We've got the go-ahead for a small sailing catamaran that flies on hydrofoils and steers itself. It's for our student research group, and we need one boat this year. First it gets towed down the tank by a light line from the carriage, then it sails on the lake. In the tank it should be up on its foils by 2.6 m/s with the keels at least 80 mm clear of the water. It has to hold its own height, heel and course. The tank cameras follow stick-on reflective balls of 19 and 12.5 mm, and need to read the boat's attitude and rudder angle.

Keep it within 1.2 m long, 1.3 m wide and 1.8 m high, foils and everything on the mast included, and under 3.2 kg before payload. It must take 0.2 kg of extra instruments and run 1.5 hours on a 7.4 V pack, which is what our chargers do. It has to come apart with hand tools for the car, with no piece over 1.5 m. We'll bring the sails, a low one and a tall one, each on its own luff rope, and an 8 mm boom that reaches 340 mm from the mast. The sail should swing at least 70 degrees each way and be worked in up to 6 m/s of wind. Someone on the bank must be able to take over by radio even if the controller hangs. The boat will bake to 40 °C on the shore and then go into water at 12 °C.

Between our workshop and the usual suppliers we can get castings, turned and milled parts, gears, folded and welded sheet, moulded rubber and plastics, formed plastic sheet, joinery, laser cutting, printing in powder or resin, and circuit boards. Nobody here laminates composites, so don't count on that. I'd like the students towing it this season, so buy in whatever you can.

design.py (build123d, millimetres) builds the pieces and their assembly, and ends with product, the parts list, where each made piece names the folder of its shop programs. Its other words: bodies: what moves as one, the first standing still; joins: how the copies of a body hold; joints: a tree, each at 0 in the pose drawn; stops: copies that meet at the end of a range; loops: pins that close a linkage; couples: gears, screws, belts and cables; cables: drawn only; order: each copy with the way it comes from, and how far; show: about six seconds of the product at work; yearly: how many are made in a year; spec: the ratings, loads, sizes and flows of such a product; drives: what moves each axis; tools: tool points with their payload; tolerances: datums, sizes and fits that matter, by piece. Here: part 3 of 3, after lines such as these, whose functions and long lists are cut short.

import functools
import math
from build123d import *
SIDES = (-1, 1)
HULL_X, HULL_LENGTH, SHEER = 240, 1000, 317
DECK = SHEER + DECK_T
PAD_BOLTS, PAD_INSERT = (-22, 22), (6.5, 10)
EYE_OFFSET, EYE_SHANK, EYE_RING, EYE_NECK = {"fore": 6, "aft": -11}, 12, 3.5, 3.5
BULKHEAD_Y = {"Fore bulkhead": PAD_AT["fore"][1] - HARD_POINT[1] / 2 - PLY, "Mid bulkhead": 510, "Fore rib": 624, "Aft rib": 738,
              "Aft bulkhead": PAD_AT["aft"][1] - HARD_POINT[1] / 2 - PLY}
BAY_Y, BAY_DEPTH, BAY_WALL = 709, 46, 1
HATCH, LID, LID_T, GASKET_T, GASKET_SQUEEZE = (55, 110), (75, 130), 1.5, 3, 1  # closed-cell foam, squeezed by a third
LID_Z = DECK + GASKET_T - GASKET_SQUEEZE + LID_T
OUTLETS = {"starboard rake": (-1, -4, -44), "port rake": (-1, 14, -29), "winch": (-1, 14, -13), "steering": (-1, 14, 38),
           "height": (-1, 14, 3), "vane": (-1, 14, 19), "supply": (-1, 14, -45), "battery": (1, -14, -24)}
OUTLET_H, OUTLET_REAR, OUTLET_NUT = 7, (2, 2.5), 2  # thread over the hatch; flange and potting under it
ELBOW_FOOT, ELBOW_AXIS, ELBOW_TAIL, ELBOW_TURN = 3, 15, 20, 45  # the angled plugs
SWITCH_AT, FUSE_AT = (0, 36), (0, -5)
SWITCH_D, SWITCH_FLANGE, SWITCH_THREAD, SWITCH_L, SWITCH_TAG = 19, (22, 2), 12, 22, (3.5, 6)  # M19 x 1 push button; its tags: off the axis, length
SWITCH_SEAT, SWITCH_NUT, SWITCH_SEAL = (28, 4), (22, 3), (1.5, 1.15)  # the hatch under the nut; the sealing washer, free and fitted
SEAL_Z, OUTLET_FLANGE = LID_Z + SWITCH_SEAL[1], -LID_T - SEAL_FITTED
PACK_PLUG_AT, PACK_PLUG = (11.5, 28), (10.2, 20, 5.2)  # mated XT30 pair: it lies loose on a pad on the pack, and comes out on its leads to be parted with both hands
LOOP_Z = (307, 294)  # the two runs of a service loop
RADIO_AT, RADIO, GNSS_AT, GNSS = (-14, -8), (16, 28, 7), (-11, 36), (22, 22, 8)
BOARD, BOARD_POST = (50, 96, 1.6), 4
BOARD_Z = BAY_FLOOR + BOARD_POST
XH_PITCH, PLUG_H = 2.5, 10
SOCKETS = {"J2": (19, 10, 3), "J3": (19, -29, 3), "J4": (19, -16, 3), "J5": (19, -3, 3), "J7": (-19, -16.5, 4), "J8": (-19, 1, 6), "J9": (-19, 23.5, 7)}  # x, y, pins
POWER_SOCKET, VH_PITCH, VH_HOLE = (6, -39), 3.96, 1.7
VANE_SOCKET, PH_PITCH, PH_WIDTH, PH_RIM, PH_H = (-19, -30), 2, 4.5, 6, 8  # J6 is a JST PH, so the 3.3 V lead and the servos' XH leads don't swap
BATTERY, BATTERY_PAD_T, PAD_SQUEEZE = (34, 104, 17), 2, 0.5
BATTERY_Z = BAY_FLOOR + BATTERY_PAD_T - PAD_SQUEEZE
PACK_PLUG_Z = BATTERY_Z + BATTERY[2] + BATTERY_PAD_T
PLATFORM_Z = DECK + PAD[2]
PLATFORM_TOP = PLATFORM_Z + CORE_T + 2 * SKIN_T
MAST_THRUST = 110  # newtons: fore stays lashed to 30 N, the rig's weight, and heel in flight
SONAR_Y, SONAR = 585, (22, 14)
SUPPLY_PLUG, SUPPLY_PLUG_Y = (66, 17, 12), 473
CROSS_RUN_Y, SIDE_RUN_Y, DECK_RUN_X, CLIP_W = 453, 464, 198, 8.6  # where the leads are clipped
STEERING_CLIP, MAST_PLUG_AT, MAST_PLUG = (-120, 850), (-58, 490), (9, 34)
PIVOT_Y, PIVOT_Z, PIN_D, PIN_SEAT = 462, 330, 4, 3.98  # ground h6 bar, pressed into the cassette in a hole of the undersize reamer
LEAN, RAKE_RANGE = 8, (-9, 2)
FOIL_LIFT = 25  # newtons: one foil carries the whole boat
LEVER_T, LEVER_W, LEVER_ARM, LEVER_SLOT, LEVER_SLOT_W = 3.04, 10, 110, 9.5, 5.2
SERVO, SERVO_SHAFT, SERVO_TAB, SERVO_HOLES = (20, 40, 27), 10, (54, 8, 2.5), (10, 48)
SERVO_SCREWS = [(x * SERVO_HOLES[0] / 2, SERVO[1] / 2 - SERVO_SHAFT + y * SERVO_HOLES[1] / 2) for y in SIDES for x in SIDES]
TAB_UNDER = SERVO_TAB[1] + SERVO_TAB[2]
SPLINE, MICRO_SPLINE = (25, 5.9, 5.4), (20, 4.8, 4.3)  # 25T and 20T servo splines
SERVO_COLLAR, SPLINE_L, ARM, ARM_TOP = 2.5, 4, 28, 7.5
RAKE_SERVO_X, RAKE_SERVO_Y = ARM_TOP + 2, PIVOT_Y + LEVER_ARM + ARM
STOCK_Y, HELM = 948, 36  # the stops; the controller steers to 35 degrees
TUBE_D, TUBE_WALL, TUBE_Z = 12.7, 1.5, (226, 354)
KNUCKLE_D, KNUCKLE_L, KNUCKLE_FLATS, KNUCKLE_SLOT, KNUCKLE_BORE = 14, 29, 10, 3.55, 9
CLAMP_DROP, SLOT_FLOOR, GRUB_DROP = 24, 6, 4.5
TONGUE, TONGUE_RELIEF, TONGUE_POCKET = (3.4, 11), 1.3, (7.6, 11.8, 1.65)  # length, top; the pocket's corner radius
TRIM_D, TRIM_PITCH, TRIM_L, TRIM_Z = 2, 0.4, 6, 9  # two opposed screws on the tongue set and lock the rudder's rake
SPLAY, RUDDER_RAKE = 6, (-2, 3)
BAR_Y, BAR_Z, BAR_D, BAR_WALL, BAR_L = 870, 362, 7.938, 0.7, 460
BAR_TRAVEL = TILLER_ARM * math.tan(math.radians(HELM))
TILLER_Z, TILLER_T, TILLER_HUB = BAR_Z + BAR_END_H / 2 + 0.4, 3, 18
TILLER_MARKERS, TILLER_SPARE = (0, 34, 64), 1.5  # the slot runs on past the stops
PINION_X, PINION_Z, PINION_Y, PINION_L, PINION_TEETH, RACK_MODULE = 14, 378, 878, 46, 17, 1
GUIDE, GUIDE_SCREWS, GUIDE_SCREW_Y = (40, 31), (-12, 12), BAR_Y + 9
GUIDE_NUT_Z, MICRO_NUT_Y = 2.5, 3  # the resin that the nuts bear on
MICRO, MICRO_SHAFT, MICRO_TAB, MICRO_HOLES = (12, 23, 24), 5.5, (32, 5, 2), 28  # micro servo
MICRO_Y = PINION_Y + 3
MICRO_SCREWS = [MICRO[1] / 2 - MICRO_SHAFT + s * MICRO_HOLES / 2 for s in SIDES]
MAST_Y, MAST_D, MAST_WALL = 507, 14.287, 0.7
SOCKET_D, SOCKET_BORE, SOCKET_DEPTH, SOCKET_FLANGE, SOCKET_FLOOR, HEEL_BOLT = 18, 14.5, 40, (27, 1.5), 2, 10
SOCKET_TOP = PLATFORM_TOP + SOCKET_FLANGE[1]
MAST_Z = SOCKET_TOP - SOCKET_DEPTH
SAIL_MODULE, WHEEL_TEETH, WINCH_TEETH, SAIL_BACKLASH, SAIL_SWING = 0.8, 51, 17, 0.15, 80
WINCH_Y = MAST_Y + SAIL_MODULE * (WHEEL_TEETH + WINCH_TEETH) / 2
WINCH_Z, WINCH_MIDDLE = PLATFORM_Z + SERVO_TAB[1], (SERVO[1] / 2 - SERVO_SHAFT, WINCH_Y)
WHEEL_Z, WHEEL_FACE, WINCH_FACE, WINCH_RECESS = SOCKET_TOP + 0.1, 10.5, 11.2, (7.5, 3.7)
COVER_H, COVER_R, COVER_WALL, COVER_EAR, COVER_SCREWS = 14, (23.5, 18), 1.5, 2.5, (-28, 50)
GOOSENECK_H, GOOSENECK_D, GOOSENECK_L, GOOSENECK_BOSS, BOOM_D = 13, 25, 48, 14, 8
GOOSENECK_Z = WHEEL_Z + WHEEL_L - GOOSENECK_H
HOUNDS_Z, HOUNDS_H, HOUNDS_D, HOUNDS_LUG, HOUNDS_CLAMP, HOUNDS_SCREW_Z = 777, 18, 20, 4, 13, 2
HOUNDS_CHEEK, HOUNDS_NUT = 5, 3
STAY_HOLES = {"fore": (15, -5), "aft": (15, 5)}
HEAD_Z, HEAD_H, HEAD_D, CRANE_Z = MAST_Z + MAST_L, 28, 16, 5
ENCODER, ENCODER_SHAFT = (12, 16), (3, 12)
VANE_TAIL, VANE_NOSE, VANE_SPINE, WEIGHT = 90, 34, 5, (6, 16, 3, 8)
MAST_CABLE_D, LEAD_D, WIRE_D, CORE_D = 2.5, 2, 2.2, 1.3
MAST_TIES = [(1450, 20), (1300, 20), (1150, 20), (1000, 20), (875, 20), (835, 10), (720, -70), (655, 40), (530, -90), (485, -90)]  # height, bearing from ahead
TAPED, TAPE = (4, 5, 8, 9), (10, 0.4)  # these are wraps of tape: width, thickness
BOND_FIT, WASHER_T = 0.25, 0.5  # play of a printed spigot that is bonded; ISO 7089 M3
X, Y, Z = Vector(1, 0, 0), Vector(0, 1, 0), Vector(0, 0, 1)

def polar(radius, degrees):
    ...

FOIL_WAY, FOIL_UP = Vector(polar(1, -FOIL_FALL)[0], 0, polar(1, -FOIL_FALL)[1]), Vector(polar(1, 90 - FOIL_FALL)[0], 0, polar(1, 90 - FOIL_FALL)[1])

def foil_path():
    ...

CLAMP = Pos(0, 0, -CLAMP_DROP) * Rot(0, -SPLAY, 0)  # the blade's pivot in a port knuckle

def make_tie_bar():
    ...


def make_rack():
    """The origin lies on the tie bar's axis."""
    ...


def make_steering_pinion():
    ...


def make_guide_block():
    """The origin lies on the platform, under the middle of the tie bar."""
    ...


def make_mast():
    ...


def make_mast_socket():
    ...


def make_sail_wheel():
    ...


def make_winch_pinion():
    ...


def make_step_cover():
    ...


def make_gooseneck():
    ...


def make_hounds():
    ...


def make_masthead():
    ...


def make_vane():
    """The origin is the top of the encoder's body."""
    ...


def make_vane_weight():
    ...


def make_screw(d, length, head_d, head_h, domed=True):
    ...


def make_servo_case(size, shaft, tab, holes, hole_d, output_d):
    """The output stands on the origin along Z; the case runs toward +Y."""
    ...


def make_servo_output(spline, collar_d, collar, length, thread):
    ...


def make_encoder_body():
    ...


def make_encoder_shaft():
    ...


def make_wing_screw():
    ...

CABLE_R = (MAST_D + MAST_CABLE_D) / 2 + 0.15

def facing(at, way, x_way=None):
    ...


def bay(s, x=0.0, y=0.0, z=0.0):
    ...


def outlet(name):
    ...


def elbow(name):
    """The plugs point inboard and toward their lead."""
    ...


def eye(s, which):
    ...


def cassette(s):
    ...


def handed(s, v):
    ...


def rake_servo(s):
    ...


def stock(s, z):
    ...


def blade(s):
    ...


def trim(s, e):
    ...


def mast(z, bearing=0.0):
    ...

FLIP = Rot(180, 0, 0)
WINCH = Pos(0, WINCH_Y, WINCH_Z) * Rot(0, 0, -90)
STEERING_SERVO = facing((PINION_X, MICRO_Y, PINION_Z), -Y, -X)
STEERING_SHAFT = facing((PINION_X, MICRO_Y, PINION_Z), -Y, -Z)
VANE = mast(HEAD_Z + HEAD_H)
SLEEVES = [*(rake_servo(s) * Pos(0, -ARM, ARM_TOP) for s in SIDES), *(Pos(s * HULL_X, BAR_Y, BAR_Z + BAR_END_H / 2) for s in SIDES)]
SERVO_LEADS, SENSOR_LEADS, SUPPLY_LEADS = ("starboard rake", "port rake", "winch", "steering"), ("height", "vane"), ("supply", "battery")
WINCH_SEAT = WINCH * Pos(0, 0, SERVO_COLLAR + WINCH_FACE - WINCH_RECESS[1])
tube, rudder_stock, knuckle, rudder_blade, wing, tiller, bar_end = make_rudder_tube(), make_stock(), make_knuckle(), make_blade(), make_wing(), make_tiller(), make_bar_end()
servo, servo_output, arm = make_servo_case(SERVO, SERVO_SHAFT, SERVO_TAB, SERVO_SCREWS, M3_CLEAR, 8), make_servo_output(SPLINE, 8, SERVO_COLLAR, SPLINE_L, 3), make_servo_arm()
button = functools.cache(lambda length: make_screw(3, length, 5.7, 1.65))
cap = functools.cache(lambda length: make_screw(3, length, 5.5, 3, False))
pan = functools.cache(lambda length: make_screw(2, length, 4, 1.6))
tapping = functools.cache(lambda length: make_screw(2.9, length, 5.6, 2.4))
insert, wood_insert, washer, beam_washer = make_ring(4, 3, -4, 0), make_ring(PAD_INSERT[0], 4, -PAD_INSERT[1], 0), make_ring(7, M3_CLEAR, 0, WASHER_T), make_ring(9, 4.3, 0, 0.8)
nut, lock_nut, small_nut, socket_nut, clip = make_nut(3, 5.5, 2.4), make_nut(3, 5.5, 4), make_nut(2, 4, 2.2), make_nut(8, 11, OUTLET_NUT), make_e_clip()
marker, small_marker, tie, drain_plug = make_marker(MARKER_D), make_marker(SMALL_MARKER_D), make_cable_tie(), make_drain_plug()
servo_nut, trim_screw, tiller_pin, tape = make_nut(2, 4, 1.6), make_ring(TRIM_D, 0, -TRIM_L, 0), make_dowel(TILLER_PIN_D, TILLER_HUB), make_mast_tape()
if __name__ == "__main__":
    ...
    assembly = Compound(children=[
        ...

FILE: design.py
        *[stock(-1, TILLER_Z + TILLER_T) * Pos(0, -reach, 0) * small_marker for reach in TILLER_MARKERS],  # Tiller marker
        Pos(0, BAR_Y, BAR_Z) * make_tie_bar(),  # Tie bar-1

        *[Pos(s * HULL_X, BAR_Y, BAR_Z) * Rot(0, 0, 90 - 90 * s) * bar_end for s in SIDES],  # Bar end
        *[place * insert for place in SLEEVES[2:]],  # Bar insert
        Pos(PINION_X, BAR_Y, BAR_Z) * make_rack(),  # Rack-1
        Pos(0, BAR_Y, PLATFORM_TOP) * make_guide_block(),  # Guide block-1
        *[Pos(x, GUIDE_SCREW_Y, PLATFORM_TOP + GUIDE_NUT_Z) * Rot(0, 0, 90) * nut for x in GUIDE_SCREWS],  # Guide nut
        *[STEERING_SERVO * Pos(0, y, MICRO_NUT_Y - MICRO_TAB[1]) * Rot(0, 0, 90) * servo_nut for y in MICRO_SCREWS],  # Steering servo nut
        *[Pos(x, GUIDE_SCREW_Y, PLATFORM_Z) * FLIP * washer for x in GUIDE_SCREWS],  # Guide washer
        *[Pos(x, GUIDE_SCREW_Y, PLATFORM_Z - WASHER_T) * FLIP * button(16) for x in GUIDE_SCREWS],  # Guide screw
        STEERING_SERVO * make_servo_case(MICRO, MICRO_SHAFT, MICRO_TAB, [(0, y) for y in MICRO_SCREWS], 2.4, 6),  # Steering servo-1
        STEERING_SHAFT * make_servo_output(MICRO_SPLINE, 6, MICRO_Y - PINION_Y, 3.5, 2),  # Steering servo output-1
        *[STEERING_SERVO * Pos(0, y, -MICRO_TAB[1] - MICRO_TAB[2]) * FLIP * pan(8) for y in MICRO_SCREWS],  # Steering servo screw
        STEERING_SHAFT * Pos(0, 0, MICRO_Y - PINION_Y) * make_steering_pinion(),  # Steering pinion-1
        STEERING_SHAFT * Pos(0, 0, MICRO_Y - PINION_Y + 7) * pan(8),  # Steering pinion screw-1
        mast(SOCKET_TOP) * make_mast_socket(),  # Mast socket-1
        mast(MAST_Z) * make_mast(),  # Mast-1
        mast(MAST_Z + HEEL_BOLT) * facing(-X * SOCKET_D / 2, -X) * cap(25),  # Heel bolt-1
        mast(MAST_Z + HEEL_BOLT) * facing(X * SOCKET_D / 2, X) * lock_nut,  # Heel nut-1
        WINCH * servo,  # Winch-1
        WINCH * servo_output,  # Winch output-1
        *[WINCH * Pos(x, y, -TAB_UNDER) * FLIP * tapping(9.5) for x, y in SERVO_SCREWS],  # Winch screw
        WINCH * Pos(0, 0, SERVO_COLLAR) * make_winch_pinion(),  # Winch pinion-1
        WINCH_SEAT * make_screw(3, 8, 6.9, 1.65),  # Winch pinion screw-1
        mast(WHEEL_Z, -90) * make_sail_wheel(),  # Sail wheel-1
        mast(PLATFORM_TOP) * make_step_cover(),  # Step cover-1
        *[Pos(0, MAST_Y + y, PLATFORM_TOP + COVER_EAR) * tapping(9.5) for y in COVER_SCREWS],  # Cover screw
        mast(GOOSENECK_Z) * make_gooseneck(),  # Gooseneck-1
        mast(GOOSENECK_Z + GOOSENECK_H / 2) * facing(-Y * GOOSENECK_BOSS, -Y) * insert,  # Gooseneck insert-1
        mast(GOOSENECK_Z + GOOSENECK_H / 2) * facing(-Y * GOOSENECK_BOSS, -Y) * button(6),  # Gooseneck screw-1
        mast(HOUNDS_Z) * make_hounds(),  # Hounds-1
        mast(HOUNDS_Z) * facing((-HOUNDS_CHEEK, HOUNDS_CLAMP, HOUNDS_SCREW_Z), -X, Z) * make_wing_screw(),  # Hounds screw-1
        mast(HOUNDS_Z) * facing((HOUNDS_NUT, HOUNDS_CLAMP, HOUNDS_SCREW_Z), X, Z) * lock_nut,  # Hounds nut-1
        *[mast(*at) * tie for i, at in enumerate(MAST_TIES) if i not in TAPED],  # Cable tie
        *[mast(*MAST_TIES[i]) * tape for i in TAPED],  # Mast tape
        mast(HEAD_Z, MAST_TIES[0][1]) * make_masthead(),  # Masthead-1
        VANE * make_encoder_body(),  # Vane encoder-1
        VANE * make_encoder_shaft(),  # Vane encoder shaft-1
        VANE * make_vane(),  # Wind vane-1
        VANE * facing((0, WEIGHT[3] - VANE_NOSE, ENCODER_SHAFT[1] - 2), Y) * make_vane_weight(),  # Vane weight-1
    ])


# ================================================================ the product

NAVY, CARBON, WHITE, GREEN, BLACK, STEEL = "#1b1f4a paint", "#161a33 paint", "white plastic", "#8fdc3c plastic", "black plastic", "stainless steel"
ALUMINIUM, STRONG_ALLOY, ACETAL, BRASS, CORD = "aluminium 6061-T6", "aluminium 7075-T6", "acetal (POM)", "brass C360", "#e8e2dc plastic"
# The foam of platform and bows is a rigid closed-cell PMI core foam
MADE = {
    "Platform foam": ("foam", "white foam"), "Mast beam": ("plywood", CARBON),
    "Platform core": ("plywood", CARBON), "Platform bottom skin": ("plywood", CARBON), "Platform top skin": ("plywood", CARBON), "Corner doubler": ("plywood", "#f2dcbc paint"),
    "Port shell": ("ABS", NAVY), "Starboard shell": ("ABS", NAVY), "Deck": ("ABS", NAVY), "Deck frame": ("plywood", "plywood"), "Slide strip": ("PTFE", WHITE),
    **dict.fromkeys(("Stem", "Fore keelson", "Aft keelson", "Stern shoe"), ("PA12", BLACK)), **dict.fromkeys((*BULKHEAD_Y, "Stringer", "Hard point"), ("plywood", "plywood")),
    "Transom": ("plywood", NAVY), "Bow foam": ("foam", "white foam"), "Foil trunk": ("PA12", BLACK), "Fore pad": ("plywood", "walnut"), "Aft pad": ("plywood", "walnut"),
    "Bay": ("PA12", WHITE), "Hatch gasket": ("foam", "black foam"), "Control hatch": ("PA12", NAVY), "Battery hatch": ("PA12", NAVY), "Winch mount": ("PA12", BLACK),
    "Controller board": ("FR4", "green plastic"), "Battery pad": ("foam", "black foam"), "Plug pad": ("foam", "black foam"),
    "Starboard cassette": ("PA12", BLACK), "Port cassette": ("PA12", BLACK), "Starboard foil": (ALUMINIUM, "#2a2a2e paint"), "Port foil": (ALUMINIUM, "#2a2a2e paint"),
    "Rake lever": (STRONG_ALLOY, "white paint"), "Pivot pin": ("stainless steel 316", STEEL), "Servo bracket": ("PA12", BLACK), "Slot sleeve": ("stainless steel 316", STEEL),
    "Rudder tube": ("ABS", WHITE), "Rudder stock": (STRONG_ALLOY, "aluminium"), "Knuckle": (ALUMINIUM, "aluminium"), "Rudder blade": (ALUMINIUM, "#3c3c4a paint"),
    "Rudder wing": ("PA12", BLACK), "Tiller": ("PA12", WHITE), "Tie bar": (ALUMINIUM, "#141416 paint"), "Bar end": ("PA12", WHITE), "Rack": ("PA12", GREEN),
    "Guide block": ("resin", "clear"), "Steering pinion": ("resin", GREEN), "Mast socket": (ALUMINIUM, "#141416 paint"), "Mast": (ALUMINIUM, "#141416 paint"),
    "Winch pinion": (BRASS, "brass"), "Sail wheel": (ACETAL, BLACK), "Step cover": ("PA12", BLACK), "Gooseneck": ("PA12", BLACK), "Hounds": ("PA12", WHITE),
    "Masthead": ("PA12", BLACK), "Wind vane": ("PA12", BLACK), "Vane weight": (BRASS, "brass"), "Pivot bush": (ACETAL, WHITE), "Stock bush": (ACETAL, WHITE),
}
# Each screw that has no nylon-ring nut and turns in metal takes a removable thread locker.
STANDARD = {
    "Beam washer": "ISO7089 M4", "Beam screw": "ISO7380 M4x30", "Hatch screw": "ISO7380 M3x10", "Bay screw": "TAPPING 2.2x6.5", "Tang screw": "ISO4762 M3x16", "Tang nut": "ISO10511 M3",
    "Lever pin": "ISO2338 3x14", "Pin clip": "DIN6799 3.2", "Arm screw": "ISO7380 M3x6", "Rake servo screw": "TAPPING 2.9x9.5", "Sleeve washer": "ISO7089 M3",
    "Sleeve screw": "ISO7380 M3x8", "Knuckle set screw": "ISO4026 M3x4", "Clamp screw": "ISO7380 M3x16", "Clamp nut": "ISO10511 M3", "Wing screw": "ISO7045 M2x10",
    "Wing nut": "ISO10511 M2", "Tiller pin": "ISO2338 3x18", "Guide screw": "ISO7380 M3x16", "Steering servo screw": "ISO7045 M2x8", "Steering pinion screw": "ISO7045 M2x8",
    "Heel bolt": "ISO4762 M3x25", "Heel nut": "ISO10511 M3", "Winch screw": "TAPPING 2.9x9.5", "Cover screw": "TAPPING 2.9x9.5",
    "Gooseneck screw": "ISO7380 M3x6", "Hounds nut": "ISO10511 M3", "Eye nut": "ISO10511 M3",
    "Guide nut": "ISO4032 M3", "Steering servo nut": "ISO4032 M2", "Trim screw": "ISO4026 M2x6", **dict.fromkeys(("Eye washer", "Guide washer"), "ISO7089 M3"),
}
INSERTS = ("Hatch insert", "Bar insert", "Gooseneck insert")
RAKE_SERVO = "waterproof low-profile digital servo 8.4 V 2.5 A, 2 N m, metal gears 280:1, potentiometer"
WINCH_SERVO = "sealed ball-raced multi-turn programmable winch servo 8.4 V 2.5 A, 2 N m, torque limit set to 1.2 N m, metal gears, position sensor"
MICRO_SERVO = "waterproof micro winch servo 8.4 V 1.2 A, 0.35 N m, metal gears, 2.5 turns read absolutely by a geared potentiometer"
CODINGS = {"Servo": "three poles, 4 A", "Sensor": "four poles, A-coded, 4 A"}
VANE_ENCODER = "sealed ball-raced magnetic shaft encoder 3.3 V, 12 x 16, analogue output"


def thread(male, d, pitch, z0, z1, x=0, y=0):
    return {"male": male, "d": d, "pitch": pitch, "from": [x, y, z0], "to": [x, y, z1]}


def unit(name, finish, grams, material="PA6", *threads):
    return {"bought": name, "finish": finish, "grams": grams, "material": material, **({"threads": list(threads)} if threads else {})}


OUTPUT_TOP = SERVO_COLLAR + SPLINE_L
PIECES = {
    **{name: {"folder": name.lower().replace(" ", "_"), "material": material, "finish": finish} for name, (material, finish) in MADE.items()},
    **{name: {"bought": size, "finish": STEEL, "material": "stainless steel 316"} for name, size in STANDARD.items()},
    **{name: {"bought": "INSERT M3x4"} for name in INSERTS},
    "Winch pinion screw": unit("flanged button head screw M3 x 8", STEEL, 0.7, "stainless steel 316", thread(True, 3, 0.5, 0, -8)),
    "Hounds screw": unit("wing screw M3 x 16", BLACK, 1.5, "stainless steel 316", thread(True, 3, 0.5, 0, -16)),
    "Pad insert": unit("knurled threaded insert for wood M4 x 10", STEEL, 1.5, "stainless steel 316", thread(False, 4, 0.7, 0, -PAD_INSERT[1])),
    "Eye bolt": unit("collared eye bolt M3 x 12", STEEL, 1.8, "stainless steel 316", thread(True, 3, 0.5, 0, -EYE_SHANK)),
    "Platform clip": unit("self-adhesive open cable clip 8 x 3", BLACK, 0.3), "Steering clip": unit("self-adhesive open cable clip 8 x 3", WHITE, 0.3),
    "Deck clip": unit("self-adhesive open cable clip 8 x 8", BLACK, 0.4),
    "Battery strap": {**unit("hook-and-loop strap 12 x 150 with an adhesive patch", BLACK, 1.2), "flexible": True}, "Battery ribbon": {**unit("self-adhesive pull ribbon 10 wide with a finger loop", "red plastic", 0.4), "flexible": True},
    "Battery plug": unit("XT30 two-pole keyed plug and socket, 15 A", "yellow plastic", 2),
    "Drain plug": unit("silicone bung for a 6 mm hole", "black rubber", 0.4, "silicone"),
    **{f"{kind} socket": unit(f"M8 panel socket IP67 with potted wires, {poles}", BLACK, 2.5, "PA6", thread(True, 8, 1, OUTLET_H, -LID_T)) for kind, poles in CODINGS.items()},
    **{f"{kind} plug": unit(f"moulded M8 angled plug IP67, {CODINGS.get(kind, CODINGS['Servo'])}", WHITE if kind == "Steering" else BLACK, 3, "PA6", thread(False, 8, 1, ELBOW_FOOT, OUTLET_H))
       for kind in (*CODINGS, "Steering")},
    "Supply feed-through": unit("M8 cable feed-through IP68, potted with two 1 mm2 wires, 15 A", BLACK, 2.5, "PA6", thread(True, 8, 1, OUTLET_H, -LID_T)),
    "Supply plug": unit("Superseal 1.5 two-pole keyed in-line plug and socket IP67, 14 A, for 1 mm2 wires", BLACK, 10),
    "Hull breather": unit("self-adhesive membrane vent IP68, 21.5 across, 0.5 l/min at 1 kPa", BLACK, 0.1), "Bay breather": unit("self-adhesive membrane vent IP68, 10.2 across", BLACK, 0.03),
    "Mast plug": unit("sealed in-line keyed plug and socket IP67, three poles, 2 A", "#e59a6c plastic", 3),
    "Socket seal": unit("sealing washer 8 x 11 x 1", "black rubber", 0.1, "rubber EPDM"), "Switch seal": unit("sealing washer 19 x 22 x 1.5", "black rubber", 0.2, "rubber EPDM"),
    "Socket nut": unit("panel nut M8 x 1", WHITE, 0.2, "PA6", thread(False, 8, 1, 0, OUTLET_NUT)),
    "Power plug": unit("JST VH 2-pin socket and keyed plug, 10 A", WHITE, 1.2), "Three-pin plug": unit("JST XH 3-pin socket and keyed plug, 3 A", WHITE, 0.5),
    "Four-pin plug": unit("JST XH 4-pin socket and keyed plug, 3 A", WHITE, 0.6), "Six-pin plug": unit("JST XH 6-pin socket and keyed plug, 3 A", WHITE, 0.9),
    "Radio plug": unit("JST XH 7-pin socket and keyed plug, 3 A", WHITE, 1), "Vane plug": unit("JST PH 3-pin socket and keyed plug, 2 A", WHITE, 0.3),
    "Radio receiver": unit("2.4 GHz six-channel radio receiver 5 V 0.3 W with failsafe", BLACK, 4, "ABS"),
    "Satellite receiver": unit("10 Hz satellite receiver module with patch aerial and three-axis I2C compass 5 V 0.2 W", "#c9b48f plastic", 8, "ABS"),
    "Battery": unit("lithium polymer battery 2S 7.4 V 2300 mAh with protection board and thermistor", "#2f5fb0 plastic", 125, "PVC"),
    "Main switch": unit("latching push-button switch 19 mm IP67, 24 V 15 A", BLACK, 12, "PA6", thread(True, SWITCH_D, 1, 0, -SWITCH_THREAD)),
    "Switch nut": unit("panel nut M19 x 1", BLACK, 0.5, "PA6", thread(False, SWITCH_D, 1, 0, SWITCH_NUT[1])),
    "Fuse": unit("in-line mini blade fuse 7.5 A in its holder", "red plastic", 5),
    "Height sensor": unit("waterproof ultrasonic range sensor 3.3 V 0.03 W, 30 to 1000 mm, serial", BLACK, 8, "ABS"),
    "Marker": unit("reflective tracking marker 19 mm on its base", WHITE, 2.5), "Deck marker": unit("reflective tracking marker 19 mm on a post", WHITE, 3),
    "Tiller marker": unit("reflective tracking marker 12.5 mm on its base", WHITE, 1), "Cable tie": unit("cable tie 2.5 mm", "#a8a29c plastic", 0.2),
    "Mast tape": unit("insulating tape 10 wide, three turns", "#55555a plastic", 0.2, "PVC"),
    "Rake servo": unit(RAKE_SERVO, BLACK, 43), "Rake servo output": unit(RAKE_SERVO, STEEL, 3, "stainless steel 316", thread(False, 3, 0.5, OUTPUT_TOP, OUTPUT_TOP - 7)),
    "Servo arm": unit("aluminium servo arm 25T, 28 mm", "#c8806a paint", 3, ALUMINIUM, thread(False, 3, 0.5, ARM_TOP, ARM_TOP - 4, y=-ARM)),
    "Winch": unit(WINCH_SERVO, BLACK, 43), "Winch output": unit(WINCH_SERVO, STEEL, 3, "stainless steel 316", thread(False, 3, 0.5, OUTPUT_TOP, OUTPUT_TOP - 7)),
    "Steering servo": unit(MICRO_SERVO, BLACK, 19), "Steering servo output": unit(MICRO_SERVO, STEEL, 1, "stainless steel 316", thread(False, 2, 0.4, 6.5, -0.5)),
    "Vane encoder": unit(VANE_ENCODER, BLACK, 5), "Vane encoder shaft": unit(VANE_ENCODER, STEEL, 1, "stainless steel 316"),
}
PIECES["Knuckle"]["threads"] = [{"male": False, "d": 3, "pitch": 0.5, "from": [0, -KNUCKLE_D / 2, -GRUB_DROP], "to": [0, KNUCKLE_D / 2, -GRUB_DROP]},
                                *({"male": False, "d": TRIM_D, "pitch": TRIM_PITCH, "from": (CLAMP * Pos(0, e * KNUCKLE_D / 2, TRIM_Z)).position,
                                   "to": (CLAMP * Pos(0, e * TONGUE_POCKET[0] / 2, TRIM_Z)).position} for e in SIDES)]
HANDS, TRIM_BACK, TRIM_OUT = {1: "starboard", 2: "port"}, 720, 360 * TRIM_L / TRIM_PITCH


def each(name, k, count):
    """The copies of a piece that belong to side k."""
    return [f"{name}-{(k - 1) * count + i + 1}" for i in range(count)]


def of(k, *names):
    return [f"{name}-{k}" for name in names]


def sleeve_set(k):
    return of(k, "Slot sleeve", "Sleeve washer", "Sleeve screw")


def foil_pair(k):
    return [f"{HANDS[k].title()} {part}-1" for part in ("cassette", "foil")]


BODIES, JOINS, JOINTS, LOOPS, STOPS, DRIVES = {"frame": ["Platform core-1"]}, [], [], [], [], []
for k, s in zip(HANDS, SIDES):
    side, x = HANDS[k], s * HULL_X
    trims = [f"{side} {end} trim screw" for end in ("fore", "aft")]
    BODIES[f"{side} foil"] = [*foil_pair(k), *each("Tang screw", k, 2), *each("Tang nut", k, 2), *each("Pin clip", k, 2), *of(k, "Rake lever", "Lever pin", "Pivot pin")]
    BODIES[f"{side} servo arm"] = [*of(k, "Rake servo output", "Servo arm", "Arm screw"), *sleeve_set(k)]
    BODIES[f"{side} stock"] = of(k, "Rudder stock", "Knuckle", "Knuckle set screw", "Clamp screw", "Clamp nut", "Tiller", "Tiller pin") + (each("Tiller marker", 1, 3) if k == 1 else [])
    BODIES[f"{side} blade"] = [*of(k, "Rudder blade", "Rudder wing"), *each("Wing screw", k, 2), *each("Wing nut", k, 2)]
    # Every bonded face is masked from paint and varnish, and joined with epoxy.
    backbone = ("Stem", "Fore keelson", "Foil trunk", "Aft keelson", "Stern shoe", "Transom")
    glued = [(shell, inner) for shell in ("Port shell", "Starboard shell") for inner in ("Deck", "Deck frame", "Bow foam", *backbone, *BULKHEAD_Y)] + list(zip(backbone, backbone[1:]))
    glued += [("Port shell", "Starboard shell"), ("Fore bulkhead", "Bow foam"), ("Stern shoe", "Rudder tube"), ("Hull breather", "Transom")]
    glued += [("Deck", other) for other in ("Deck frame", "Stem", "Transom", "Foil trunk", "Rudder tube", "Fore pad", "Aft pad", "Servo bracket")]
    glued += [("Deck frame", inner) for inner in (*BULKHEAD_Y, "Stem", "Transom", "Foil trunk", "Bay", "Rudder tube")]
    glued += [("Fore keelson" if y < PIVOT_Y else "Aft keelson", name) for name, y in BULKHEAD_Y.items()]
    JOINS += [[c, f"{host}-{k}", "glue"] for c, shell in zip(each("Stringer", k, 2), ("Starboard shell", "Port shell")) for host in (shell, *BULKHEAD_Y)]
    JOINS += [[f"Hard point-{n}", c, "glue"] for n, bulkhead in ((k, "Fore bulkhead"), (k + 2, "Aft bulkhead")) for c in (*of(k, "Deck frame", bulkhead), *each("Pad insert", n, 2))]
    JOINS += [[*of(k, a, b), "glue"] for a, b in glued] + [[f"Corner doubler-{k}", "Platform top skin-1", "glue"], [f"Bar end-{k}", "Tie bar-1", "glue"]]
    JOINS += [[c, f"Deck-{k}", "glue"] for c in each("Deck clip", k, 2)]
    # Knurled brass inserts are melted into nylon
    JOINS += [[*of(k, "Drain plug", "Transom"), "press"], [*of(k, "Bar insert", "Bar end"), "press"]]
    JOINS += [[c, f"{host}-{k}", "press"] for name, count, host in (("Pivot bush", 2, "Foil trunk"), ("Hatch insert", 6, "Bay")) for c in each(name, k, count)]
    JOINS += [[c, host, "press"] for c, host in zip(each("Stock bush", k, 2), of(k, "Stern shoe", "Rudder tube"))]
    JOINS += [[*of(k, "Tiller pin", host), "press"] for host in ("Rudder stock", "Tiller")]
    JOINS += [[c, foil_pair(k)[0], "press"] for c in of(k, "Pivot pin", "Lever pin")] + [[*of(k, "Lever pin", "Rake lever"), "press"]]
    JOINS += [[c, f"Pivot pin-{k}", "snap"] for c in each("Pin clip", k, 2)]
    JOINTS += [
        {"name": f"{side} foil rake", "type": "hinge", "on": "frame", "moves": f"{side} foil", "at": [x, PIVOT_Y, PIVOT_Z], "axis": -X, "range": RAKE_RANGE},
        {"name": f"{side} rake servo", "type": "hinge", "on": "frame", "moves": f"{side} servo arm", "at": rake_servo(s).position, "axis": -X},
        {"name": f"{side} rudder", "type": "hinge", "on": "frame", "moves": f"{side} stock", "at": [x, STOCK_Y, TUBE_Z[1]], "axis": Z, "range": [-HELM, HELM]},
        {"name": f"{side} rudder rake", "type": "hinge", "on": f"{side} stock", "moves": f"{side} blade", "at": blade(s).position, "axis": -Plane(blade(s)).x_dir, "range": RUDDER_RAKE,
         "holds_by": [each("Trim screw", k, 2)[0], f"Rudder blade-{k}"], "after": dict.fromkeys(trims, TRIM_BACK)}]
    for name, screw, e in zip(trims, each("Trim screw", k, 2), SIDES):
        BODIES[name] = [screw]
        JOINTS.append({"name": name, "type": "screw", "on": f"{side} stock", "moves": name, "at": trim(s, e).position, "axis": e * Y, "pitch": TRIM_PITCH, "range": [0, TRIM_OUT], "comes_out": True})
    STOPS += [{"joint": f"{side} rudder rake", "at": end, "between": of(k, "Rudder blade", "Knuckle")} for end in RUDDER_RAKE]
    LOOPS += [{"between": [f"{side} foil", f"{side} servo arm"], "type": "slot", "at": [x, PIVOT_Y + LEVER_ARM, PIVOT_Z], "axis": X, "along": Y},
              {"between": [f"{side} stock", "tie bar"], "type": "slot", "at": [x, BAR_Y, TILLER_Z + TILLER_T / 2], "axis": Z, "along": Y}]
    DRIVES.append({"joint": f"{side} foil rake", "by": of(k, "Rake servo", "Rake servo output"), "rated": 2.6, "peak": 7, "speed": 100})
BODIES.update({
    "tie bar": ["Tie bar-1", "Rack-1", *of(1, "Bar end", "Bar insert"), *of(2, "Bar end", "Bar insert"), *sleeve_set(3), *sleeve_set(4)],
    "steering pinion": of(1, "Steering servo output", "Steering pinion", "Steering pinion screw"),
    "gooseneck": of(1, "Sail wheel", "Gooseneck", "Gooseneck insert", "Gooseneck screw"),
    "winch pinion": of(1, "Winch output", "Winch pinion", "Winch pinion screw"),
    "vane": of(1, "Vane encoder shaft", "Wind vane", "Vane weight")})
PLUGS = ["Power plug-1", *each("Three-pin plug", 1, 4), *of(1, "Vane plug", "Four-pin plug", "Six-pin plug", "Radio plug")]
TIES, TAPES = each("Cable tie", 1, len(MAST_TIES) - len(TAPED)), each("Mast tape", 1, len(TAPED))
JOINS += [[*of(1, a, b), "glue"] for a, b in [
    ("Platform core", "Platform top skin"), ("Platform core", "Platform bottom skin"), ("Winch mount", "Platform top skin"), ("Winch mount", "Platform bottom skin"), ("Mast beam", "Platform bottom skin"),
    ("Mast socket", "Platform core"), ("Height sensor", "Platform bottom skin"), ("Rack", "Tie bar"),
    ("Radio receiver", "Control hatch"), ("Satellite receiver", "Control hatch"), ("Fuse", "Battery hatch"), ("Masthead", "Mast"), ("Vane encoder", "Masthead"),
    ("Wind vane", "Vane encoder shaft"), ("Vane weight", "Wind vane"), ("Mast plug", "Platform top skin"), ("Steering clip", "Platform top skin"), ("Battery ribbon", "Battery")]]
JOINS += [["Battery strap-1", "Battery-1", "tie"], ["Battery strap-1", "Bay-2", "glue"], ["Plug pad-1", "Battery-1", "glue"], ["Battery plug-1", "Plug pad-1", "rests"]]
JOINS += [["Bay breather-1", "Control hatch-1", "glue"], ["Bay breather-2", "Battery hatch-1", "glue"]]
JOINS += [[c, host, "glue"] for c in each("Platform foam", 1, 2) for host in of(1, "Platform core", "Platform top skin", "Platform bottom skin")]
JOINS += [["Battery pad-1", "Bay-2", "glue"], ["Deck marker-1", "Deck-2", "glue"], ["Gooseneck insert-1", "Gooseneck-1", "press"], ["Hounds-1", "Mast-1", "clamp"]]
JOINS += [[c, host, how] for copies, host, how in ((each("Marker", 1, 3), "Platform top skin-1", "glue"), (each("Tiller marker", 1, 3), "Tiller-1", "glue"),
                                                   (PLUGS, "Controller board-1", "solder"), (TIES, "Mast-1", "tie"), (TAPES, "Mast-1", "glue"),
                                                   ([*each("Platform clip", 1, 4), "Supply plug-1"], "Platform bottom skin-1", "glue")) for c in copies]
JOINTS += [
    {"name": "steering", "type": "slide", "on": "frame", "moves": "tie bar", "at": [0, BAR_Y, BAR_Z], "axis": X, "range": [-BAR_TRAVEL, BAR_TRAVEL]},
    {"name": "steering servo", "type": "hinge", "on": "frame", "moves": "steering pinion", "at": [PINION_X, MICRO_Y, PINION_Z], "axis": -Y},
    {"name": "sail trim", "type": "hinge", "on": "frame", "moves": "gooseneck", "at": [0, MAST_Y, WHEEL_Z], "axis": Z, "range": [-SAIL_SWING, SAIL_SWING]},
    {"name": "winch", "type": "hinge", "on": "frame", "moves": "winch pinion", "at": [0, WINCH_Y, WINCH_Z], "axis": Z},
    {"name": "wind vane", "type": "hinge", "on": "frame", "moves": "vane", "at": VANE.position, "axis": Z, "holds_by": "load"}]
STOPS += [{"joint": "steering", "at": s * BAR_TRAVEL, "between": ["Rack-1", "Guide block-1"]} for s in SIDES]
DRIVES += [{"joint": "steering", "by": ["Steering servo-1", "Steering servo output-1"], "rated": 13, "peak": 36, "speed": 140},
           {"joint": "sail trim", "by": ["Winch-1", "Winch output-1"], "rated": 1.8, "peak": 3.3, "speed": 80}]


# ---------------------------------------------------------------- order of assembly

def put(copies, way=None, travel=30, **more):
    step = {"put": [copies] if isinstance(copies, str) else list(copies), **more}
    return {**step, "from": list(way), "travel": travel} if way is not None else step


def group(name, *steps):
    return {"group": name, "steps": list(steps)}


def hull_steps(k, s):
    one = lambda name: f"{name}-{k}"
    out, down_trunk = s * X, Vector(0, *polar(1, -90 - LEAN))
    turn = lambda v: Plane(cassette(s)).from_local_coords(handed(s, v)) - cassette(s).position
    return [
        put(one("Deck frame")), group(f"bay {k}", put(one("Bay")), put(each("Hatch insert", k, 6), Z)), put(f"@bay {k}", -Z), put(one("Foil trunk"), -Z, 40),
        group(f"fore bulkhead {k}", put(one("Fore bulkhead")), put(one("Bow foam"), -Y)), put(f"@fore bulkhead {k}", -Z), put(of(k, *list(BULKHEAD_Y)[1:]), -Z, 70),
        put([f"Hard point-{k}", f"Hard point-{k + 2}"], -Z), put(each("Pad insert", k, 2) + each("Pad insert", k + 2, 2), Z),
        put(of(k, "Fore keelson", "Aft keelson"), -Z), put(one("Stem"), -Y), put(one("Stern shoe"), -Z), put(one("Rudder tube"), Z, 110), put(one("Transom"), Y),
        *(put(c, e * X) for c, e in zip(each("Stringer", k, 2), SIDES)), put(one("Starboard shell"), -X, 80), put(one("Port shell"), X, 80), put(one("Deck"), Z, 60),
        *(step for name, n, way in (("Fore pad", k, -Y), ("Aft pad", k + 2, out)) for step in (
            group(f"{name.lower()} {k}", put(one(name)), put(f"Eye bolt-{n}", way), put(f"Eye washer-{n}", -way, 8), put(f"Eye nut-{n}", -way, 8)), put(f"@{name.lower()} {k}", Z))),
        *(put(c, path=[list(-e * X * 4), list(-Z * 30)]) for c, e in zip(each("Slide strip", k, 2), SIDES)),
        put(each("Deck clip", k, 2), Z),
        put(of(k, "Drain plug", "Hull breather"), Y), *(put(c, way) for c, way in zip(each("Pivot bush", k, 2) + each("Stock bush", k, 2), (-X, X, -Z, Z))),
        group(f"foil {k}", put(foil_pair(k)[0]), put(foil_pair(k)[1], turn(FOIL_WAY), 60), put(each("Tang nut", k, 2), turn(FOIL_UP)), put(each("Tang screw", k, 2), -turn(FOIL_UP))),
        put(f"@foil {k}", down_trunk, 170), put(one("Rake lever"), Z), put(one("Pivot pin"), out, 50), put(each("Pin clip", k, 2), Z, 15), put(one("Lever pin"), out),
        group(f"rake servo {k}", put(one("Servo bracket")), put(of(k, "Rake servo", "Rake servo output"), Z), put(each("Rake servo screw", k, 4), out), put(one("Servo arm"), out), put(one("Arm screw"), out)),
        put(f"@rake servo {k}", Z, 40), *(put(c, out) for c in sleeve_set(k))]


def bay_steps(k):
    inside = [[group("board", put("Controller board-1"), put(PLUGS, Z)), put("@board", Z, 70), put(each("Bay screw", 1, 4), Z, 70)],
              [put("Battery pad-1", Z, 70), group("pack", put("Battery-1"), put("Plug pad-1", Z), put("Battery ribbon-1", in_place="wound")), put("@pack", Z, 70), put("Battery strap-1", in_place="threaded"),
               put("Battery plug-1", Z, 50)]][k - 1]
    lid = [[put("Control hatch-1"), put(["Radio receiver-1", "Satellite receiver-1"], -Z)],
           [put("Battery hatch-1"), put("Switch seal-1", Z), put("Main switch-1", Z, 40), put("Switch nut-1", -Z), put("Fuse-1", -Z)]][k - 1]
    mine = lambda copies: [c for c, (s, x, y) in zip(copies, OUTLETS.values()) if s == SIDES[k - 1]]
    sockets = each("Servo socket", 1, 4) + each("Sensor socket", 1, 2) + each("Supply feed-through", 1, 2)
    return [*inside, put(f"Hatch gasket-{k}", Z),
            group(f"hatch {k}", *lid, put(mine(each("Socket seal", 1, 8)), -Z), put(mine(sockets), -Z), put(mine(each("Socket nut", 1, 8)), Z), put(f"Bay breather-{k}", Z)),
            put(f"@hatch {k}", Z, 40), put(each("Hatch screw", k, 6), Z)]


def rudder_steps(k, s):
    one, across, up = (lambda name: f"{name}-{k}"), Plane(blade(s)).x_dir, Plane(blade(s)).z_dir
    return [group(f"rudder {k}", put(one("Rudder blade")), put(one("Rudder wing"), -up), put(each("Wing screw", k, 2), across), put(each("Wing nut", k, 2), -across),
                  put(one("Knuckle"), up), put(one("Clamp screw"), across * s), put(one("Clamp nut"), across * -s),
                  *(put(c, e * Y) for c, e in zip(each("Trim screw", k, 2), SIDES))),
            group(f"tiller {k}", put(one("Rudder stock")), put(one("Tiller"), Z), put(one("Tiller pin"), X)),
            put(f"@tiller {k}", Z, 180), put(f"@rudder {k}", -Z), put(one("Knuckle set screw"), Y), *(put(c, Z) for c in sleeve_set(k + 2))]


ORDER = [
    put("Platform core-1"), put("Platform bottom skin-1", -Z), put(["Winch mount-1", *each("Platform foam", 1, 2)], Z), put("Platform top skin-1", Z),
    put("Mast beam-1", -Z), put(each("Corner doubler", 1, 2), Z), put("Mast socket-1", Z, 60),
    put(["Winch-1", "Winch output-1"], -Z), put(each("Winch screw", 1, 4), -Z), put("Height sensor-1", -Z), put(each("Platform clip", 1, 4), -Z),
    group("guide", put("Guide block-1"), put(each("Guide nut", 1, 2), Y),
          *(put(c, path=[list(e * Z * 6), list(Y * 20)]) for c, e in zip(each("Steering servo nut", 1, 2), SIDES))),
    put("@guide", Z), put(each("Guide washer", 1, 2), -Z), put(each("Guide screw", 1, 2), -Z),
    *(step for k, s in zip(HANDS, SIDES) for step in (group(f"{HANDS[k]} hull", *hull_steps(k, s), *bay_steps(k)), put(f"@{HANDS[k]} hull", -Z, 80))),
    put(each("Beam washer", 1, 8), Z), put(each("Beam screw", 1, 8), Z),
    group("tie bar", put("Tie bar-1"), put("Rack-1", Z), put("Bar end-1", -X), put("Bar end-2", X), put(each("Bar insert", 1, 2), Z)), put("@tie bar", Z, 50),
    *(step for k, s in zip(HANDS, SIDES) for step in rudder_steps(k, s)),
    put(["Steering servo-1", "Steering servo output-1"], Y), put(each("Steering servo screw", 1, 2), Y), put("Steering pinion-1", -Y, 40), put("Steering pinion screw-1", -Y, 60),
    put("Winch pinion-1", Z), put("Winch pinion screw-1", Z), put("Sail wheel-1", Z), put("Step cover-1", Z, 60), put(each("Cover screw", 1, 2), Z),
    group("gooseneck", put("Gooseneck-1"), put("Gooseneck insert-1", -Y)), put("@gooseneck", Z), put("Gooseneck screw-1", -Y),
    group("mast", put("Mast-1"), put("Hounds-1", -Z, 520), put("Hounds nut-1", X), put("Hounds screw-1", -X), put("Masthead-1", Z), put(["Vane encoder-1", "Vane encoder shaft-1"], Z),
          group("vane", put("Wind vane-1"), put("Vane weight-1", -Y)), put("@vane", Z)),
    put("@mast", Z, 100), put("Heel bolt-1", -X), put("Heel nut-1", X), put(TIES, in_place="tied"), put(TAPES, in_place="wound"),
    put([*each("Servo plug", 1, 3), *each("Sensor plug", 1, 2), *of(1, "Steering plug", "Steering clip", "Mast plug")], Z), put("Supply plug-1", -Z),
    put([*each("Marker", 1, 3), "Deck marker-1", *each("Tiller marker", 1, 3)], Z)]


# ---------------------------------------------------------------- cables and stays

def aimed(point):
    return isinstance(point, tuple) and len(point) == 2


def cable(d, finish, *points):
    """Through points on the frame; a point may bring its own direction."""
    spots = [Vector(p[0] if aimed(p) else p) for p in points]
    ways = [Vector(p[1]) if aimed(p) else (spots[min(i + 1, len(spots) - 1)] - spots[i]).normalized() + (spots[i] - spots[i - 1]).normalized() if 0 < i < len(spots) - 1
            else spots[max(i, 1)] - spots[max(i, 1) - 1] for i, p in enumerate(points)]
    return {"d": d, "finish": finish, "through": [["frame", [round(v, 2) for v in p], [round(v, 3) for v in way.normalized()]] for p, way in zip(spots, ways)]}


def servo_lead(*points, fan=0.0):
    """Return, supply and pulse in one bundle; with fan, it spreads to the pins of a plug on the board."""
    spots, ways = zip(*[(Vector(point), Vector(way)) for body, point, way in cable(0, None, *points)["through"]])
    sides = [Plane((0, 0, 0), z_dir=ways[0]).x_dir]
    for a, b in zip(ways, ways[1:]):
        sides.append(sides[-1] - (a + b) * sides[-1].dot(b) / (1 + a.dot(b)))
    strand = lambda k: [(spot + side.rotate(Axis((0, 0, 0), way), 120 * k) * 0.6 * CORE_D, way) for spot, way, side in zip(spots, ways, sides)]
    return [cable(CORE_D, colour, *strand(k)[:-1], (spots[-1] + Y * fan * (1 - k), -Z) if fan else strand(k)[-1]) for k, colour in enumerate(("#6b3d22 rubber", "#d2502c rubber", "#e59a3c rubber"))]


def backward(points):
    return [(p[0], -Vector(p[1])) if aimed(p) else p for p in points[::-1]]


def into_plug(name, lane=0.0):
    tail = Plane(elbow(name) * Pos(lane, ELBOW_TAIL, ELBOW_AXIS))
    return tail.origin, -tail.y_dir


def to_outlet(name, lane):
    """Aft along the inboard edge of a deck, and up into a plug, or in a slack arch into a feed-through."""
    s, x, y = OUTLETS[name]
    along = side_deck(s, lane, max(BAY_Y + y - 52, 612))
    if name not in SUPPLY_LEADS:
        return [*along, into_plug(name)]
    tail, way = into_plug(name, s * lane[0])
    rise = ELBOW_AXIS - OUTLET_H
    return [*along, (tail, way), (tail + way * (ELBOW_TAIL - rise), way), (tail + way * ELBOW_TAIL - Z * rise, -Z)]

def under_hatch(name, lane=0.0):
    return [((outlet(name) * Pos(lane, 0, OUTLET_FLANGE - sum(OUTLET_REAR))).position, -Z)]


def looped(start, name, lane, dx=0.0):
    """On from under the hatch to a socket, in a service loop that lets the hatch be lifted aside."""
    a, socket, height = start[-1][0], {"J1": POWER_SOCKET, "J6": VANE_SOCKET, **SOCKETS}[name], PH_H if name == "J6" else PLUG_H
    b, way = bay(-1, socket[0] + dx, socket[1], BOARD_Z + BOARD[2] + height).position, Y if a.Y < BAY_Y else -Y
    high, low = (bay(-1, lane, 0, z).position + way * 40 for z in LOOP_Z)
    return [*start, (Vector(a.X, a.Y, high.Z) + way * 8, way), (high, way), ((high + low) / 2 + way * (high - low).length / 2, -Z), (low, -way), (Vector(b.X, b.Y, low.Z) + way * 9, -way), (b, -Z)]


def side_deck(s, lane, end=638):
    """From under the platform's fore corner aft along the inboard edge of a deck, through its clips."""
    return [((s * (DECK_RUN_X + lane[0]), y, DECK + 2 + lane[1]), Y) for y in (495, end)]


def under_platform(s, y, start=90):
    return [*(((s * x, y, PLATFORM_Z - 2.3), (s, 0, 0)) for x in (start, 135)), (s * 176, y + 9, PLATFORM_Z - 4)]


def on_mast(z, bearing, slack=0.0):
    return tuple((mast(z, bearing) * Pos(0, -CABLE_R - slack, 0)).position)


def tied(i):
    z, bearing = MAST_TIES[i]
    return [(on_mast(z + 3, bearing), -Z), (on_mast(z - 3, bearing), -Z)]


def eye_middle(s, which):
    return (eye(s, which) * Pos(0, 0, EYE_RING + EYE_NECK)).position


def on_stay(s, which, share):
    """A point on a stay, that share of the way down from the hounds."""
    x, y = STAY_HOLES[which]
    return Vector(s * x, MAST_Y + y, HOUNDS_Z - HOUNDS_H / 2) * (1 - share) + eye_middle(s, which) * share


def stay(s, which):
    return cable(0.8, CORD, on_stay(s, which, 0), on_stay(s, which, 1))


BATTERY_END = bay(1, 0, -BATTERY[1] / 2 + 4, BATTERY_Z + BATTERY[2]).position
FUSE_MID, SWITCH_TAGS = bay(1, *FUSE_AT, LID_Z - LID_T - 5).position, bay(1, *SWITCH_AT, SEAL_Z - SWITCH_L - SWITCH_TAG[1] / 2).position
RAKE_LEAD = {s: (s * (HULL_X - RAKE_SERVO_X - SERVO[2] + 4), RAKE_SERVO_Y + SERVO[1] - SERVO_SHAFT, PIVOT_Z) for s in SIDES}


def pack_plug(pole, end):
    """A solder cup of the battery plug: pole 1 is plus, end -1 the battery's side."""
    return bay(1, PACK_PLUG_AT[0] - 2.5 * pole, PACK_PLUG_AT[1] + end * PACK_PLUG[1] / 2, PACK_PLUG_Z + PACK_PLUG[2] / 2).position


def pack_lead(colour, pole):
    cup, z = pack_plug(pole, -1), BATTERY_END.Z + 7
    return cable(WIRE_D, colour, (BATTERY_END + X * (10 - 2.5 * pole), Z), *((bay(1, 13 - 1.5 * pole, y, z).position, Y) for y in (-40, -5)), (cup, Y))


def hatch_lead(pole):
    """From the battery plug up and forward again: a service loop of 120, which lets the hatch lie aside."""
    x = 20 - 1.5 * pole
    return [(pack_plug(pole, 1), Y), (bay(1, x - 3, 48, LOOP_Z[1] + 4).position, (0.5, 0, 1)), *((bay(1, x, y, LOOP_Z[0]).position, -Y) for y in (38, -23))]


def power_wire(colour, lane, name):
    """One core from the supply plug to a hatch."""
    s = OUTLETS[name][0]
    end = Vector(s * SUPPLY_PLUG[0] / 2, SUPPLY_PLUG_Y + 3 * lane, PLATFORM_Z - SUPPLY_PLUG[2] / 2)
    return cable(WIRE_D, colour, (end, s * X), (s * 70, CROSS_RUN_Y + 4 + lane * 1.4, end.Z), *under_platform(s, CROSS_RUN_Y - 1.5 + lane * 1.2), *to_outlet(name, (-lane * 1.2, 0)))


MAST_PLUG_END = {e: Vector(MAST_PLUG_AT[0] + e * MAST_PLUG[1] / 2, MAST_PLUG_AT[1], PLATFORM_TOP + MAST_PLUG[0] / 2) for e in SIDES}

# Supply: 2S pack, 7.4 V, in the port bay, unplugged to charge; its plus runs through the 7.5 A fuse and the main switch, which stops every drive, and with the minus to J1 (1 mm2 wires).
#   The fuse passes the brief 8.9 A peak and opens by 10 A, which all in its line bear: battery plug, switch and wires 15 A, supply plug 14 A, J1 10 A.
# Rail VBAT 7.4 V, 8.7 A with all four servos stalled: J2 steering servo 1.2 A, J3 starboard rake servo 2.5 A, J4 port rake servo 2.5 A, J5 winch 2.5 A (less at its torque limit); and module A1.
#   Each servo has a resettable fuse of its own (F2 to F5) before its plug and its 0.33 mm2 wires. It holds its own driver and an absolute position sensor. No brakes, no fans.
#   Its pulse comes from multiplexer U2. U3 and U4 give it to A1 only while the radio's mode channel asks for that and A1's heartbeat runs; else the radio, or its failsafe, steers.
# Rail 5 V, 0.15 A, from regulator U1: U2 to U4, J8 satellite receiver and compass, J9 radio receiver. Rail 3.3 V, 20 mA, from A1: J7 height sensor, and J6 vane encoder by the mast cable.
# Each outside lead lies in open clips and plugs into a sealed socket, and the mast's parts again at its foot. The supply is potted through both hatches and parts under the platform.
CABLES = [
    *(stay(s, which) for which in STAY_HOLES for s in SIDES),
    cable(0.8, CORD, eye_middle(-1, "fore"), (-224, 323, 337), (-140, 399, 518)),  # the return of a lashing
    cable(1.2, CORD, eye_middle(-1, "fore"), (-250, 320, 333), (-270, 314, 339), (-292, 322, 331), (-294, 368, 311), (-294, 401, 285), (-293, 411, 266)),  # the tails of the lashings
    cable(1.2, CORD, eye_middle(-1, "fore"), (-228, 314, 324), (-224, 300, 319)),
    cable(1.2, CORD, eye_middle(1, "fore"), (232, 323, 338), (226, 330, 342)), cable(1.2, CORD, eye_middle(1, "fore"), (246, 319, 331), (256, 316, 319)),
    cable(1.2, CORD, eye_middle(-1, "aft"), (-280, 826, 329), (-276, 796, 330), (-280, 782, 319)),
    cable(0.8, CORD, (-STAY_HOLES["fore"][0], MAST_Y + STAY_HOLES["fore"][1], HOUNDS_Z - HOUNDS_H / 2 + HOUNDS_LUG), (-17, 501, 793), on_mast(MAST_TIES[5][0], -70)),
    cable(1.2, CORD, eye_middle(1, "aft"), (280, 820, 320), (281, 739, 321), (282, 700, 324), (280, 672, 319)),
    cable(0.8, CORD, eye_middle(1, "fore"), (228, 322, 338), on_stay(1, "fore", 0.62)), cable(0.8, CORD, eye_middle(1, "aft"), (278, 838, 336), on_stay(1, "aft", 0.85)),
    *(cable(0.8, CORD, on_stay(s, "fore", 0.02), on_stay(s, "fore", 0.02) + Vector(s * x, -2, z)) for s in SIDES for x, z in ((10, 11), (4, 16))),  # the ends of the knots at the hounds
    pack_lead("red rubber", 1), pack_lead("black rubber", -1),
    cable(WIRE_D, "red rubber", *hatch_lead(1), (FUSE_MID + Vector(9, -27, -4), (-1, 0, 0.4)), (FUSE_MID - Y * 13, Y)),
    cable(WIRE_D, "red rubber", (FUSE_MID + Y * 13, Y), (SWITCH_TAGS + Vector(SWITCH_TAG[0], -8, 0), Y), (SWITCH_TAGS + Vector(SWITCH_TAG[0], -2.4, 0), Y)),
    cable(WIRE_D, "red rubber", *under_hatch("battery", -1.2), (SWITCH_TAGS + Vector(-15, -48, 5), Y), (SWITCH_TAGS + Vector(-13, -30, 3), Y), (SWITCH_TAGS + Vector(-SWITCH_TAG[0], -2.4, 0), Y)),
    cable(WIRE_D, "black rubber", *hatch_lead(-1), (bay(1, 3, -38, LOOP_Z[0] - 3).position, -X), *backward(under_hatch("battery", 1.2))),
    *(wire for colour, lane in (("red rubber", -1), ("black rubber", 1))
      for wire in (*(power_wire(colour, lane, name) for name in SUPPLY_LEADS), cable(WIRE_D, colour, *looped(under_hatch("supply", -lane * 1.2), "J1", 8 - lane * 1.2, -lane * VH_PITCH / 2)))),
    # the steering lead drops behind the rack and passes under the tie bar
    *servo_lead(((PINION_X, MICRO_Y + MICRO[2] - 4, PINION_Z + MICRO_SHAFT), Z), ((PINION_X - 10, MICRO_Y + 18, PINION_Z + 13), -X), (-26, 894, 379), (-72, 893, 351), (-105, 884, 344),
                *(((STEERING_CLIP[0], STEERING_CLIP[1] + dy, PLATFORM_TOP + 2.3), -Y) for dy in (6, -6)), (-138, 824, 344), (-170, 802, 345), (-196, 778, 343), into_plug("steering")),
    *servo_lead((RAKE_LEAD[-1], Y), ((-HULL_X + 26, 641, PIVOT_Z + 3), (-1, 0.4, 0.2)), into_plug("starboard rake")),
    *servo_lead((RAKE_LEAD[1], Y), ((HULL_X - 42, 641, PIVOT_Z), -X), ((HULL_X - 51, 632, PIVOT_Z - 3), -Y), *backward([*under_platform(1, CROSS_RUN_Y + 2.6), *side_deck(1, (-2.8, 2.4), 610)]),
                *under_platform(-1, CROSS_RUN_Y + 2.6), *to_outlet("port rake", (-2.8, 2.4))),
    *servo_lead(((-SERVO_SHAFT, WINCH_Y, WINCH_Z - SERVO[2] + 4), -X), (-58, 500, PLATFORM_Z - 6), *under_platform(-1, SIDE_RUN_Y - 1.5, 105), *to_outlet("winch", (0.2, 2.6))),
    *(wire for name, socket, lane in zip(SERVO_LEADS, ("J3", "J4", "J5", "J2"), (2, 13, 17, 22)) for wire in servo_lead(*looped(under_hatch(name), socket, lane), fan=XH_PITCH)),
    cable(LEAD_D, "white rubber", ((-SONAR[0] / 2, SONAR_Y, PLATFORM_Z - 3), -X), (-58, 535, PLATFORM_Z - 2.2), *under_platform(-1, SIDE_RUN_Y + 1.5, 105), *to_outlet("height", (2.9, 2.4))),
    cable(LEAD_D, "white rubber", *looped(under_hatch("height"), "J7", -15)),
    cable(MAST_CABLE_D, "black rubber", ((0, MAST_Y, HEAD_Z + HEAD_H - ENCODER[1]), -Z), (on_mast(HEAD_Z + 4.5, MAST_TIES[0][1], -1), Vector(*polar(1, MAST_TIES[0][1] - 90), -0.15)),
          (on_mast(HEAD_Z - 8, MAST_TIES[0][1], 8), -Z), *(p for i in range(4) for p in tied(i)), on_mast(925, 40, 1), (on_mast(896, 55, 6), -Z), *tied(4), *tied(5),
          *((on_mast(HOUNDS_Z + e * HOUNDS_H / 2, -35, 5), -Z) for e in (1, -1)), on_mast(748, -50, 3), *tied(6), on_mast(688, -15, 2), *tied(7),
          on_mast(632, 60, 14), (on_mast(612, 65, 21), -Z), on_mast(590, 35, 6), on_mast(556, -35, 2.5), *tied(8), *tied(9), on_mast(440, -80, 14), on_mast(395, -55, 12), (-22, 490, 360), (MAST_PLUG_END[1], -X)),
    cable(1.5, "black rubber", (on_mast(MAST_TIES[7][0] - 3, 58), -Z), (on_mast(618, 60, 11), -Z), on_mast(590, 55, 0)),  # the cores that lie apart from the mast cable
    cable(1.5, "#f0d8c8 rubber", (on_mast(MAST_TIES[9][0] - 3, -108), -Z), (-25, 504, 445), (-26, 500, 409), (-27, 496, 378), (-31, 492, 354), (MAST_PLUG_END[1] + Z, -X)),
    cable(MAST_CABLE_D, "black rubber", (MAST_PLUG_END[-1], -X), ((-148, 475, PLATFORM_TOP + 2), (-1, 0.1, 0)), (-180, 486, 334), ((-DECK_RUN_X, 520, DECK + 7.4), Y), *to_outlet("vane", (0, 5.4))[1:]),
    cable(LEAD_D, "black rubber", *looped(under_hatch("vane"), "J6", -19)),
    cable(LEAD_D, "grey rubber", *looped([(bay(-1, *GNSS_AT, LID_Z - LID_T - GNSS[2]).position, -Z)], "J8", -7)),
    cable(LEAD_D, "grey rubber", *looped([(bay(-1, *RADIO_AT, LID_Z - LID_T - RADIO[2]).position, -Z)], "J9", -17)),
]

product = {
    "name": "Autonomous foiling catamaran", "yearly": 1, "pieces": PIECES, "bodies": BODIES, "joins": JOINS, "joints": JOINTS, "loops": LOOPS, "stops": STOPS, "drives": DRIVES,
    "couples": [{"follows": "steering servo", "drive": "steering", "ratio": math.degrees(2 / (RACK_MODULE * PINION_TEETH)), "between": ["Steering pinion-1", "Rack-1"]},
                {"follows": "winch", "drive": "sail trim", "ratio": -WHEEL_TEETH / WINCH_TEETH, "between": ["Winch pinion-1", "Sail wheel-1"]}],
    "tools": [{"on": "Platform top skin-1", "at": [0, 620, PLATFORM_TOP], "payload_kg": 0.2}],
    "cables": CABLES, "order": ORDER,
    "tolerances": {"Pivot pin": {"features": [{"at": [PIN_D / 2, 0, 0], "size": "h6"}]}, "together": [["Rake lever", f"{side.title()} cassette"] for side in HANDS.values()]},
    "show": [{"move": {"starboard foil rake": -8, "port foil rake": -8, "wind vane": 50, "sail trim": 30}, "seconds": 1},
             {"move": {"starboard foil rake": 2, "port foil rake": 2}, "seconds": 1},
             {"move": {"steering": 50, "wind vane": -110, "sail trim": -70, "starboard foil rake": -4}, "seconds": 1.5},
             {"move": {"steering": -50, "wind vane": 110, "sail trim": 70, "starboard foil rake": 2, "port foil rake": -4}, "seconds": 2},
             {"move": {"steering": 0, "wind vane": 0, "sail trim": 0, "starboard foil rake": 0, "port foil rake": 0}, "seconds": 1}],
    "spec": {"grams": 2500, "volts": 7.4, "run_hours": 1.5,
             "loads": [{"on": foil_pair(k)[1], "newtons": FOIL_LIFT, "way": Z, "at": (cassette(s) * Pos(handed(s, foil_path()[1]))).position} for k, s in zip(HANDS, SIDES)]
             + [{"on": "Mast socket-1", "newtons": MAST_THRUST, "way": -Z, "at": [0, MAST_Y, MAST_Z]}]},
}
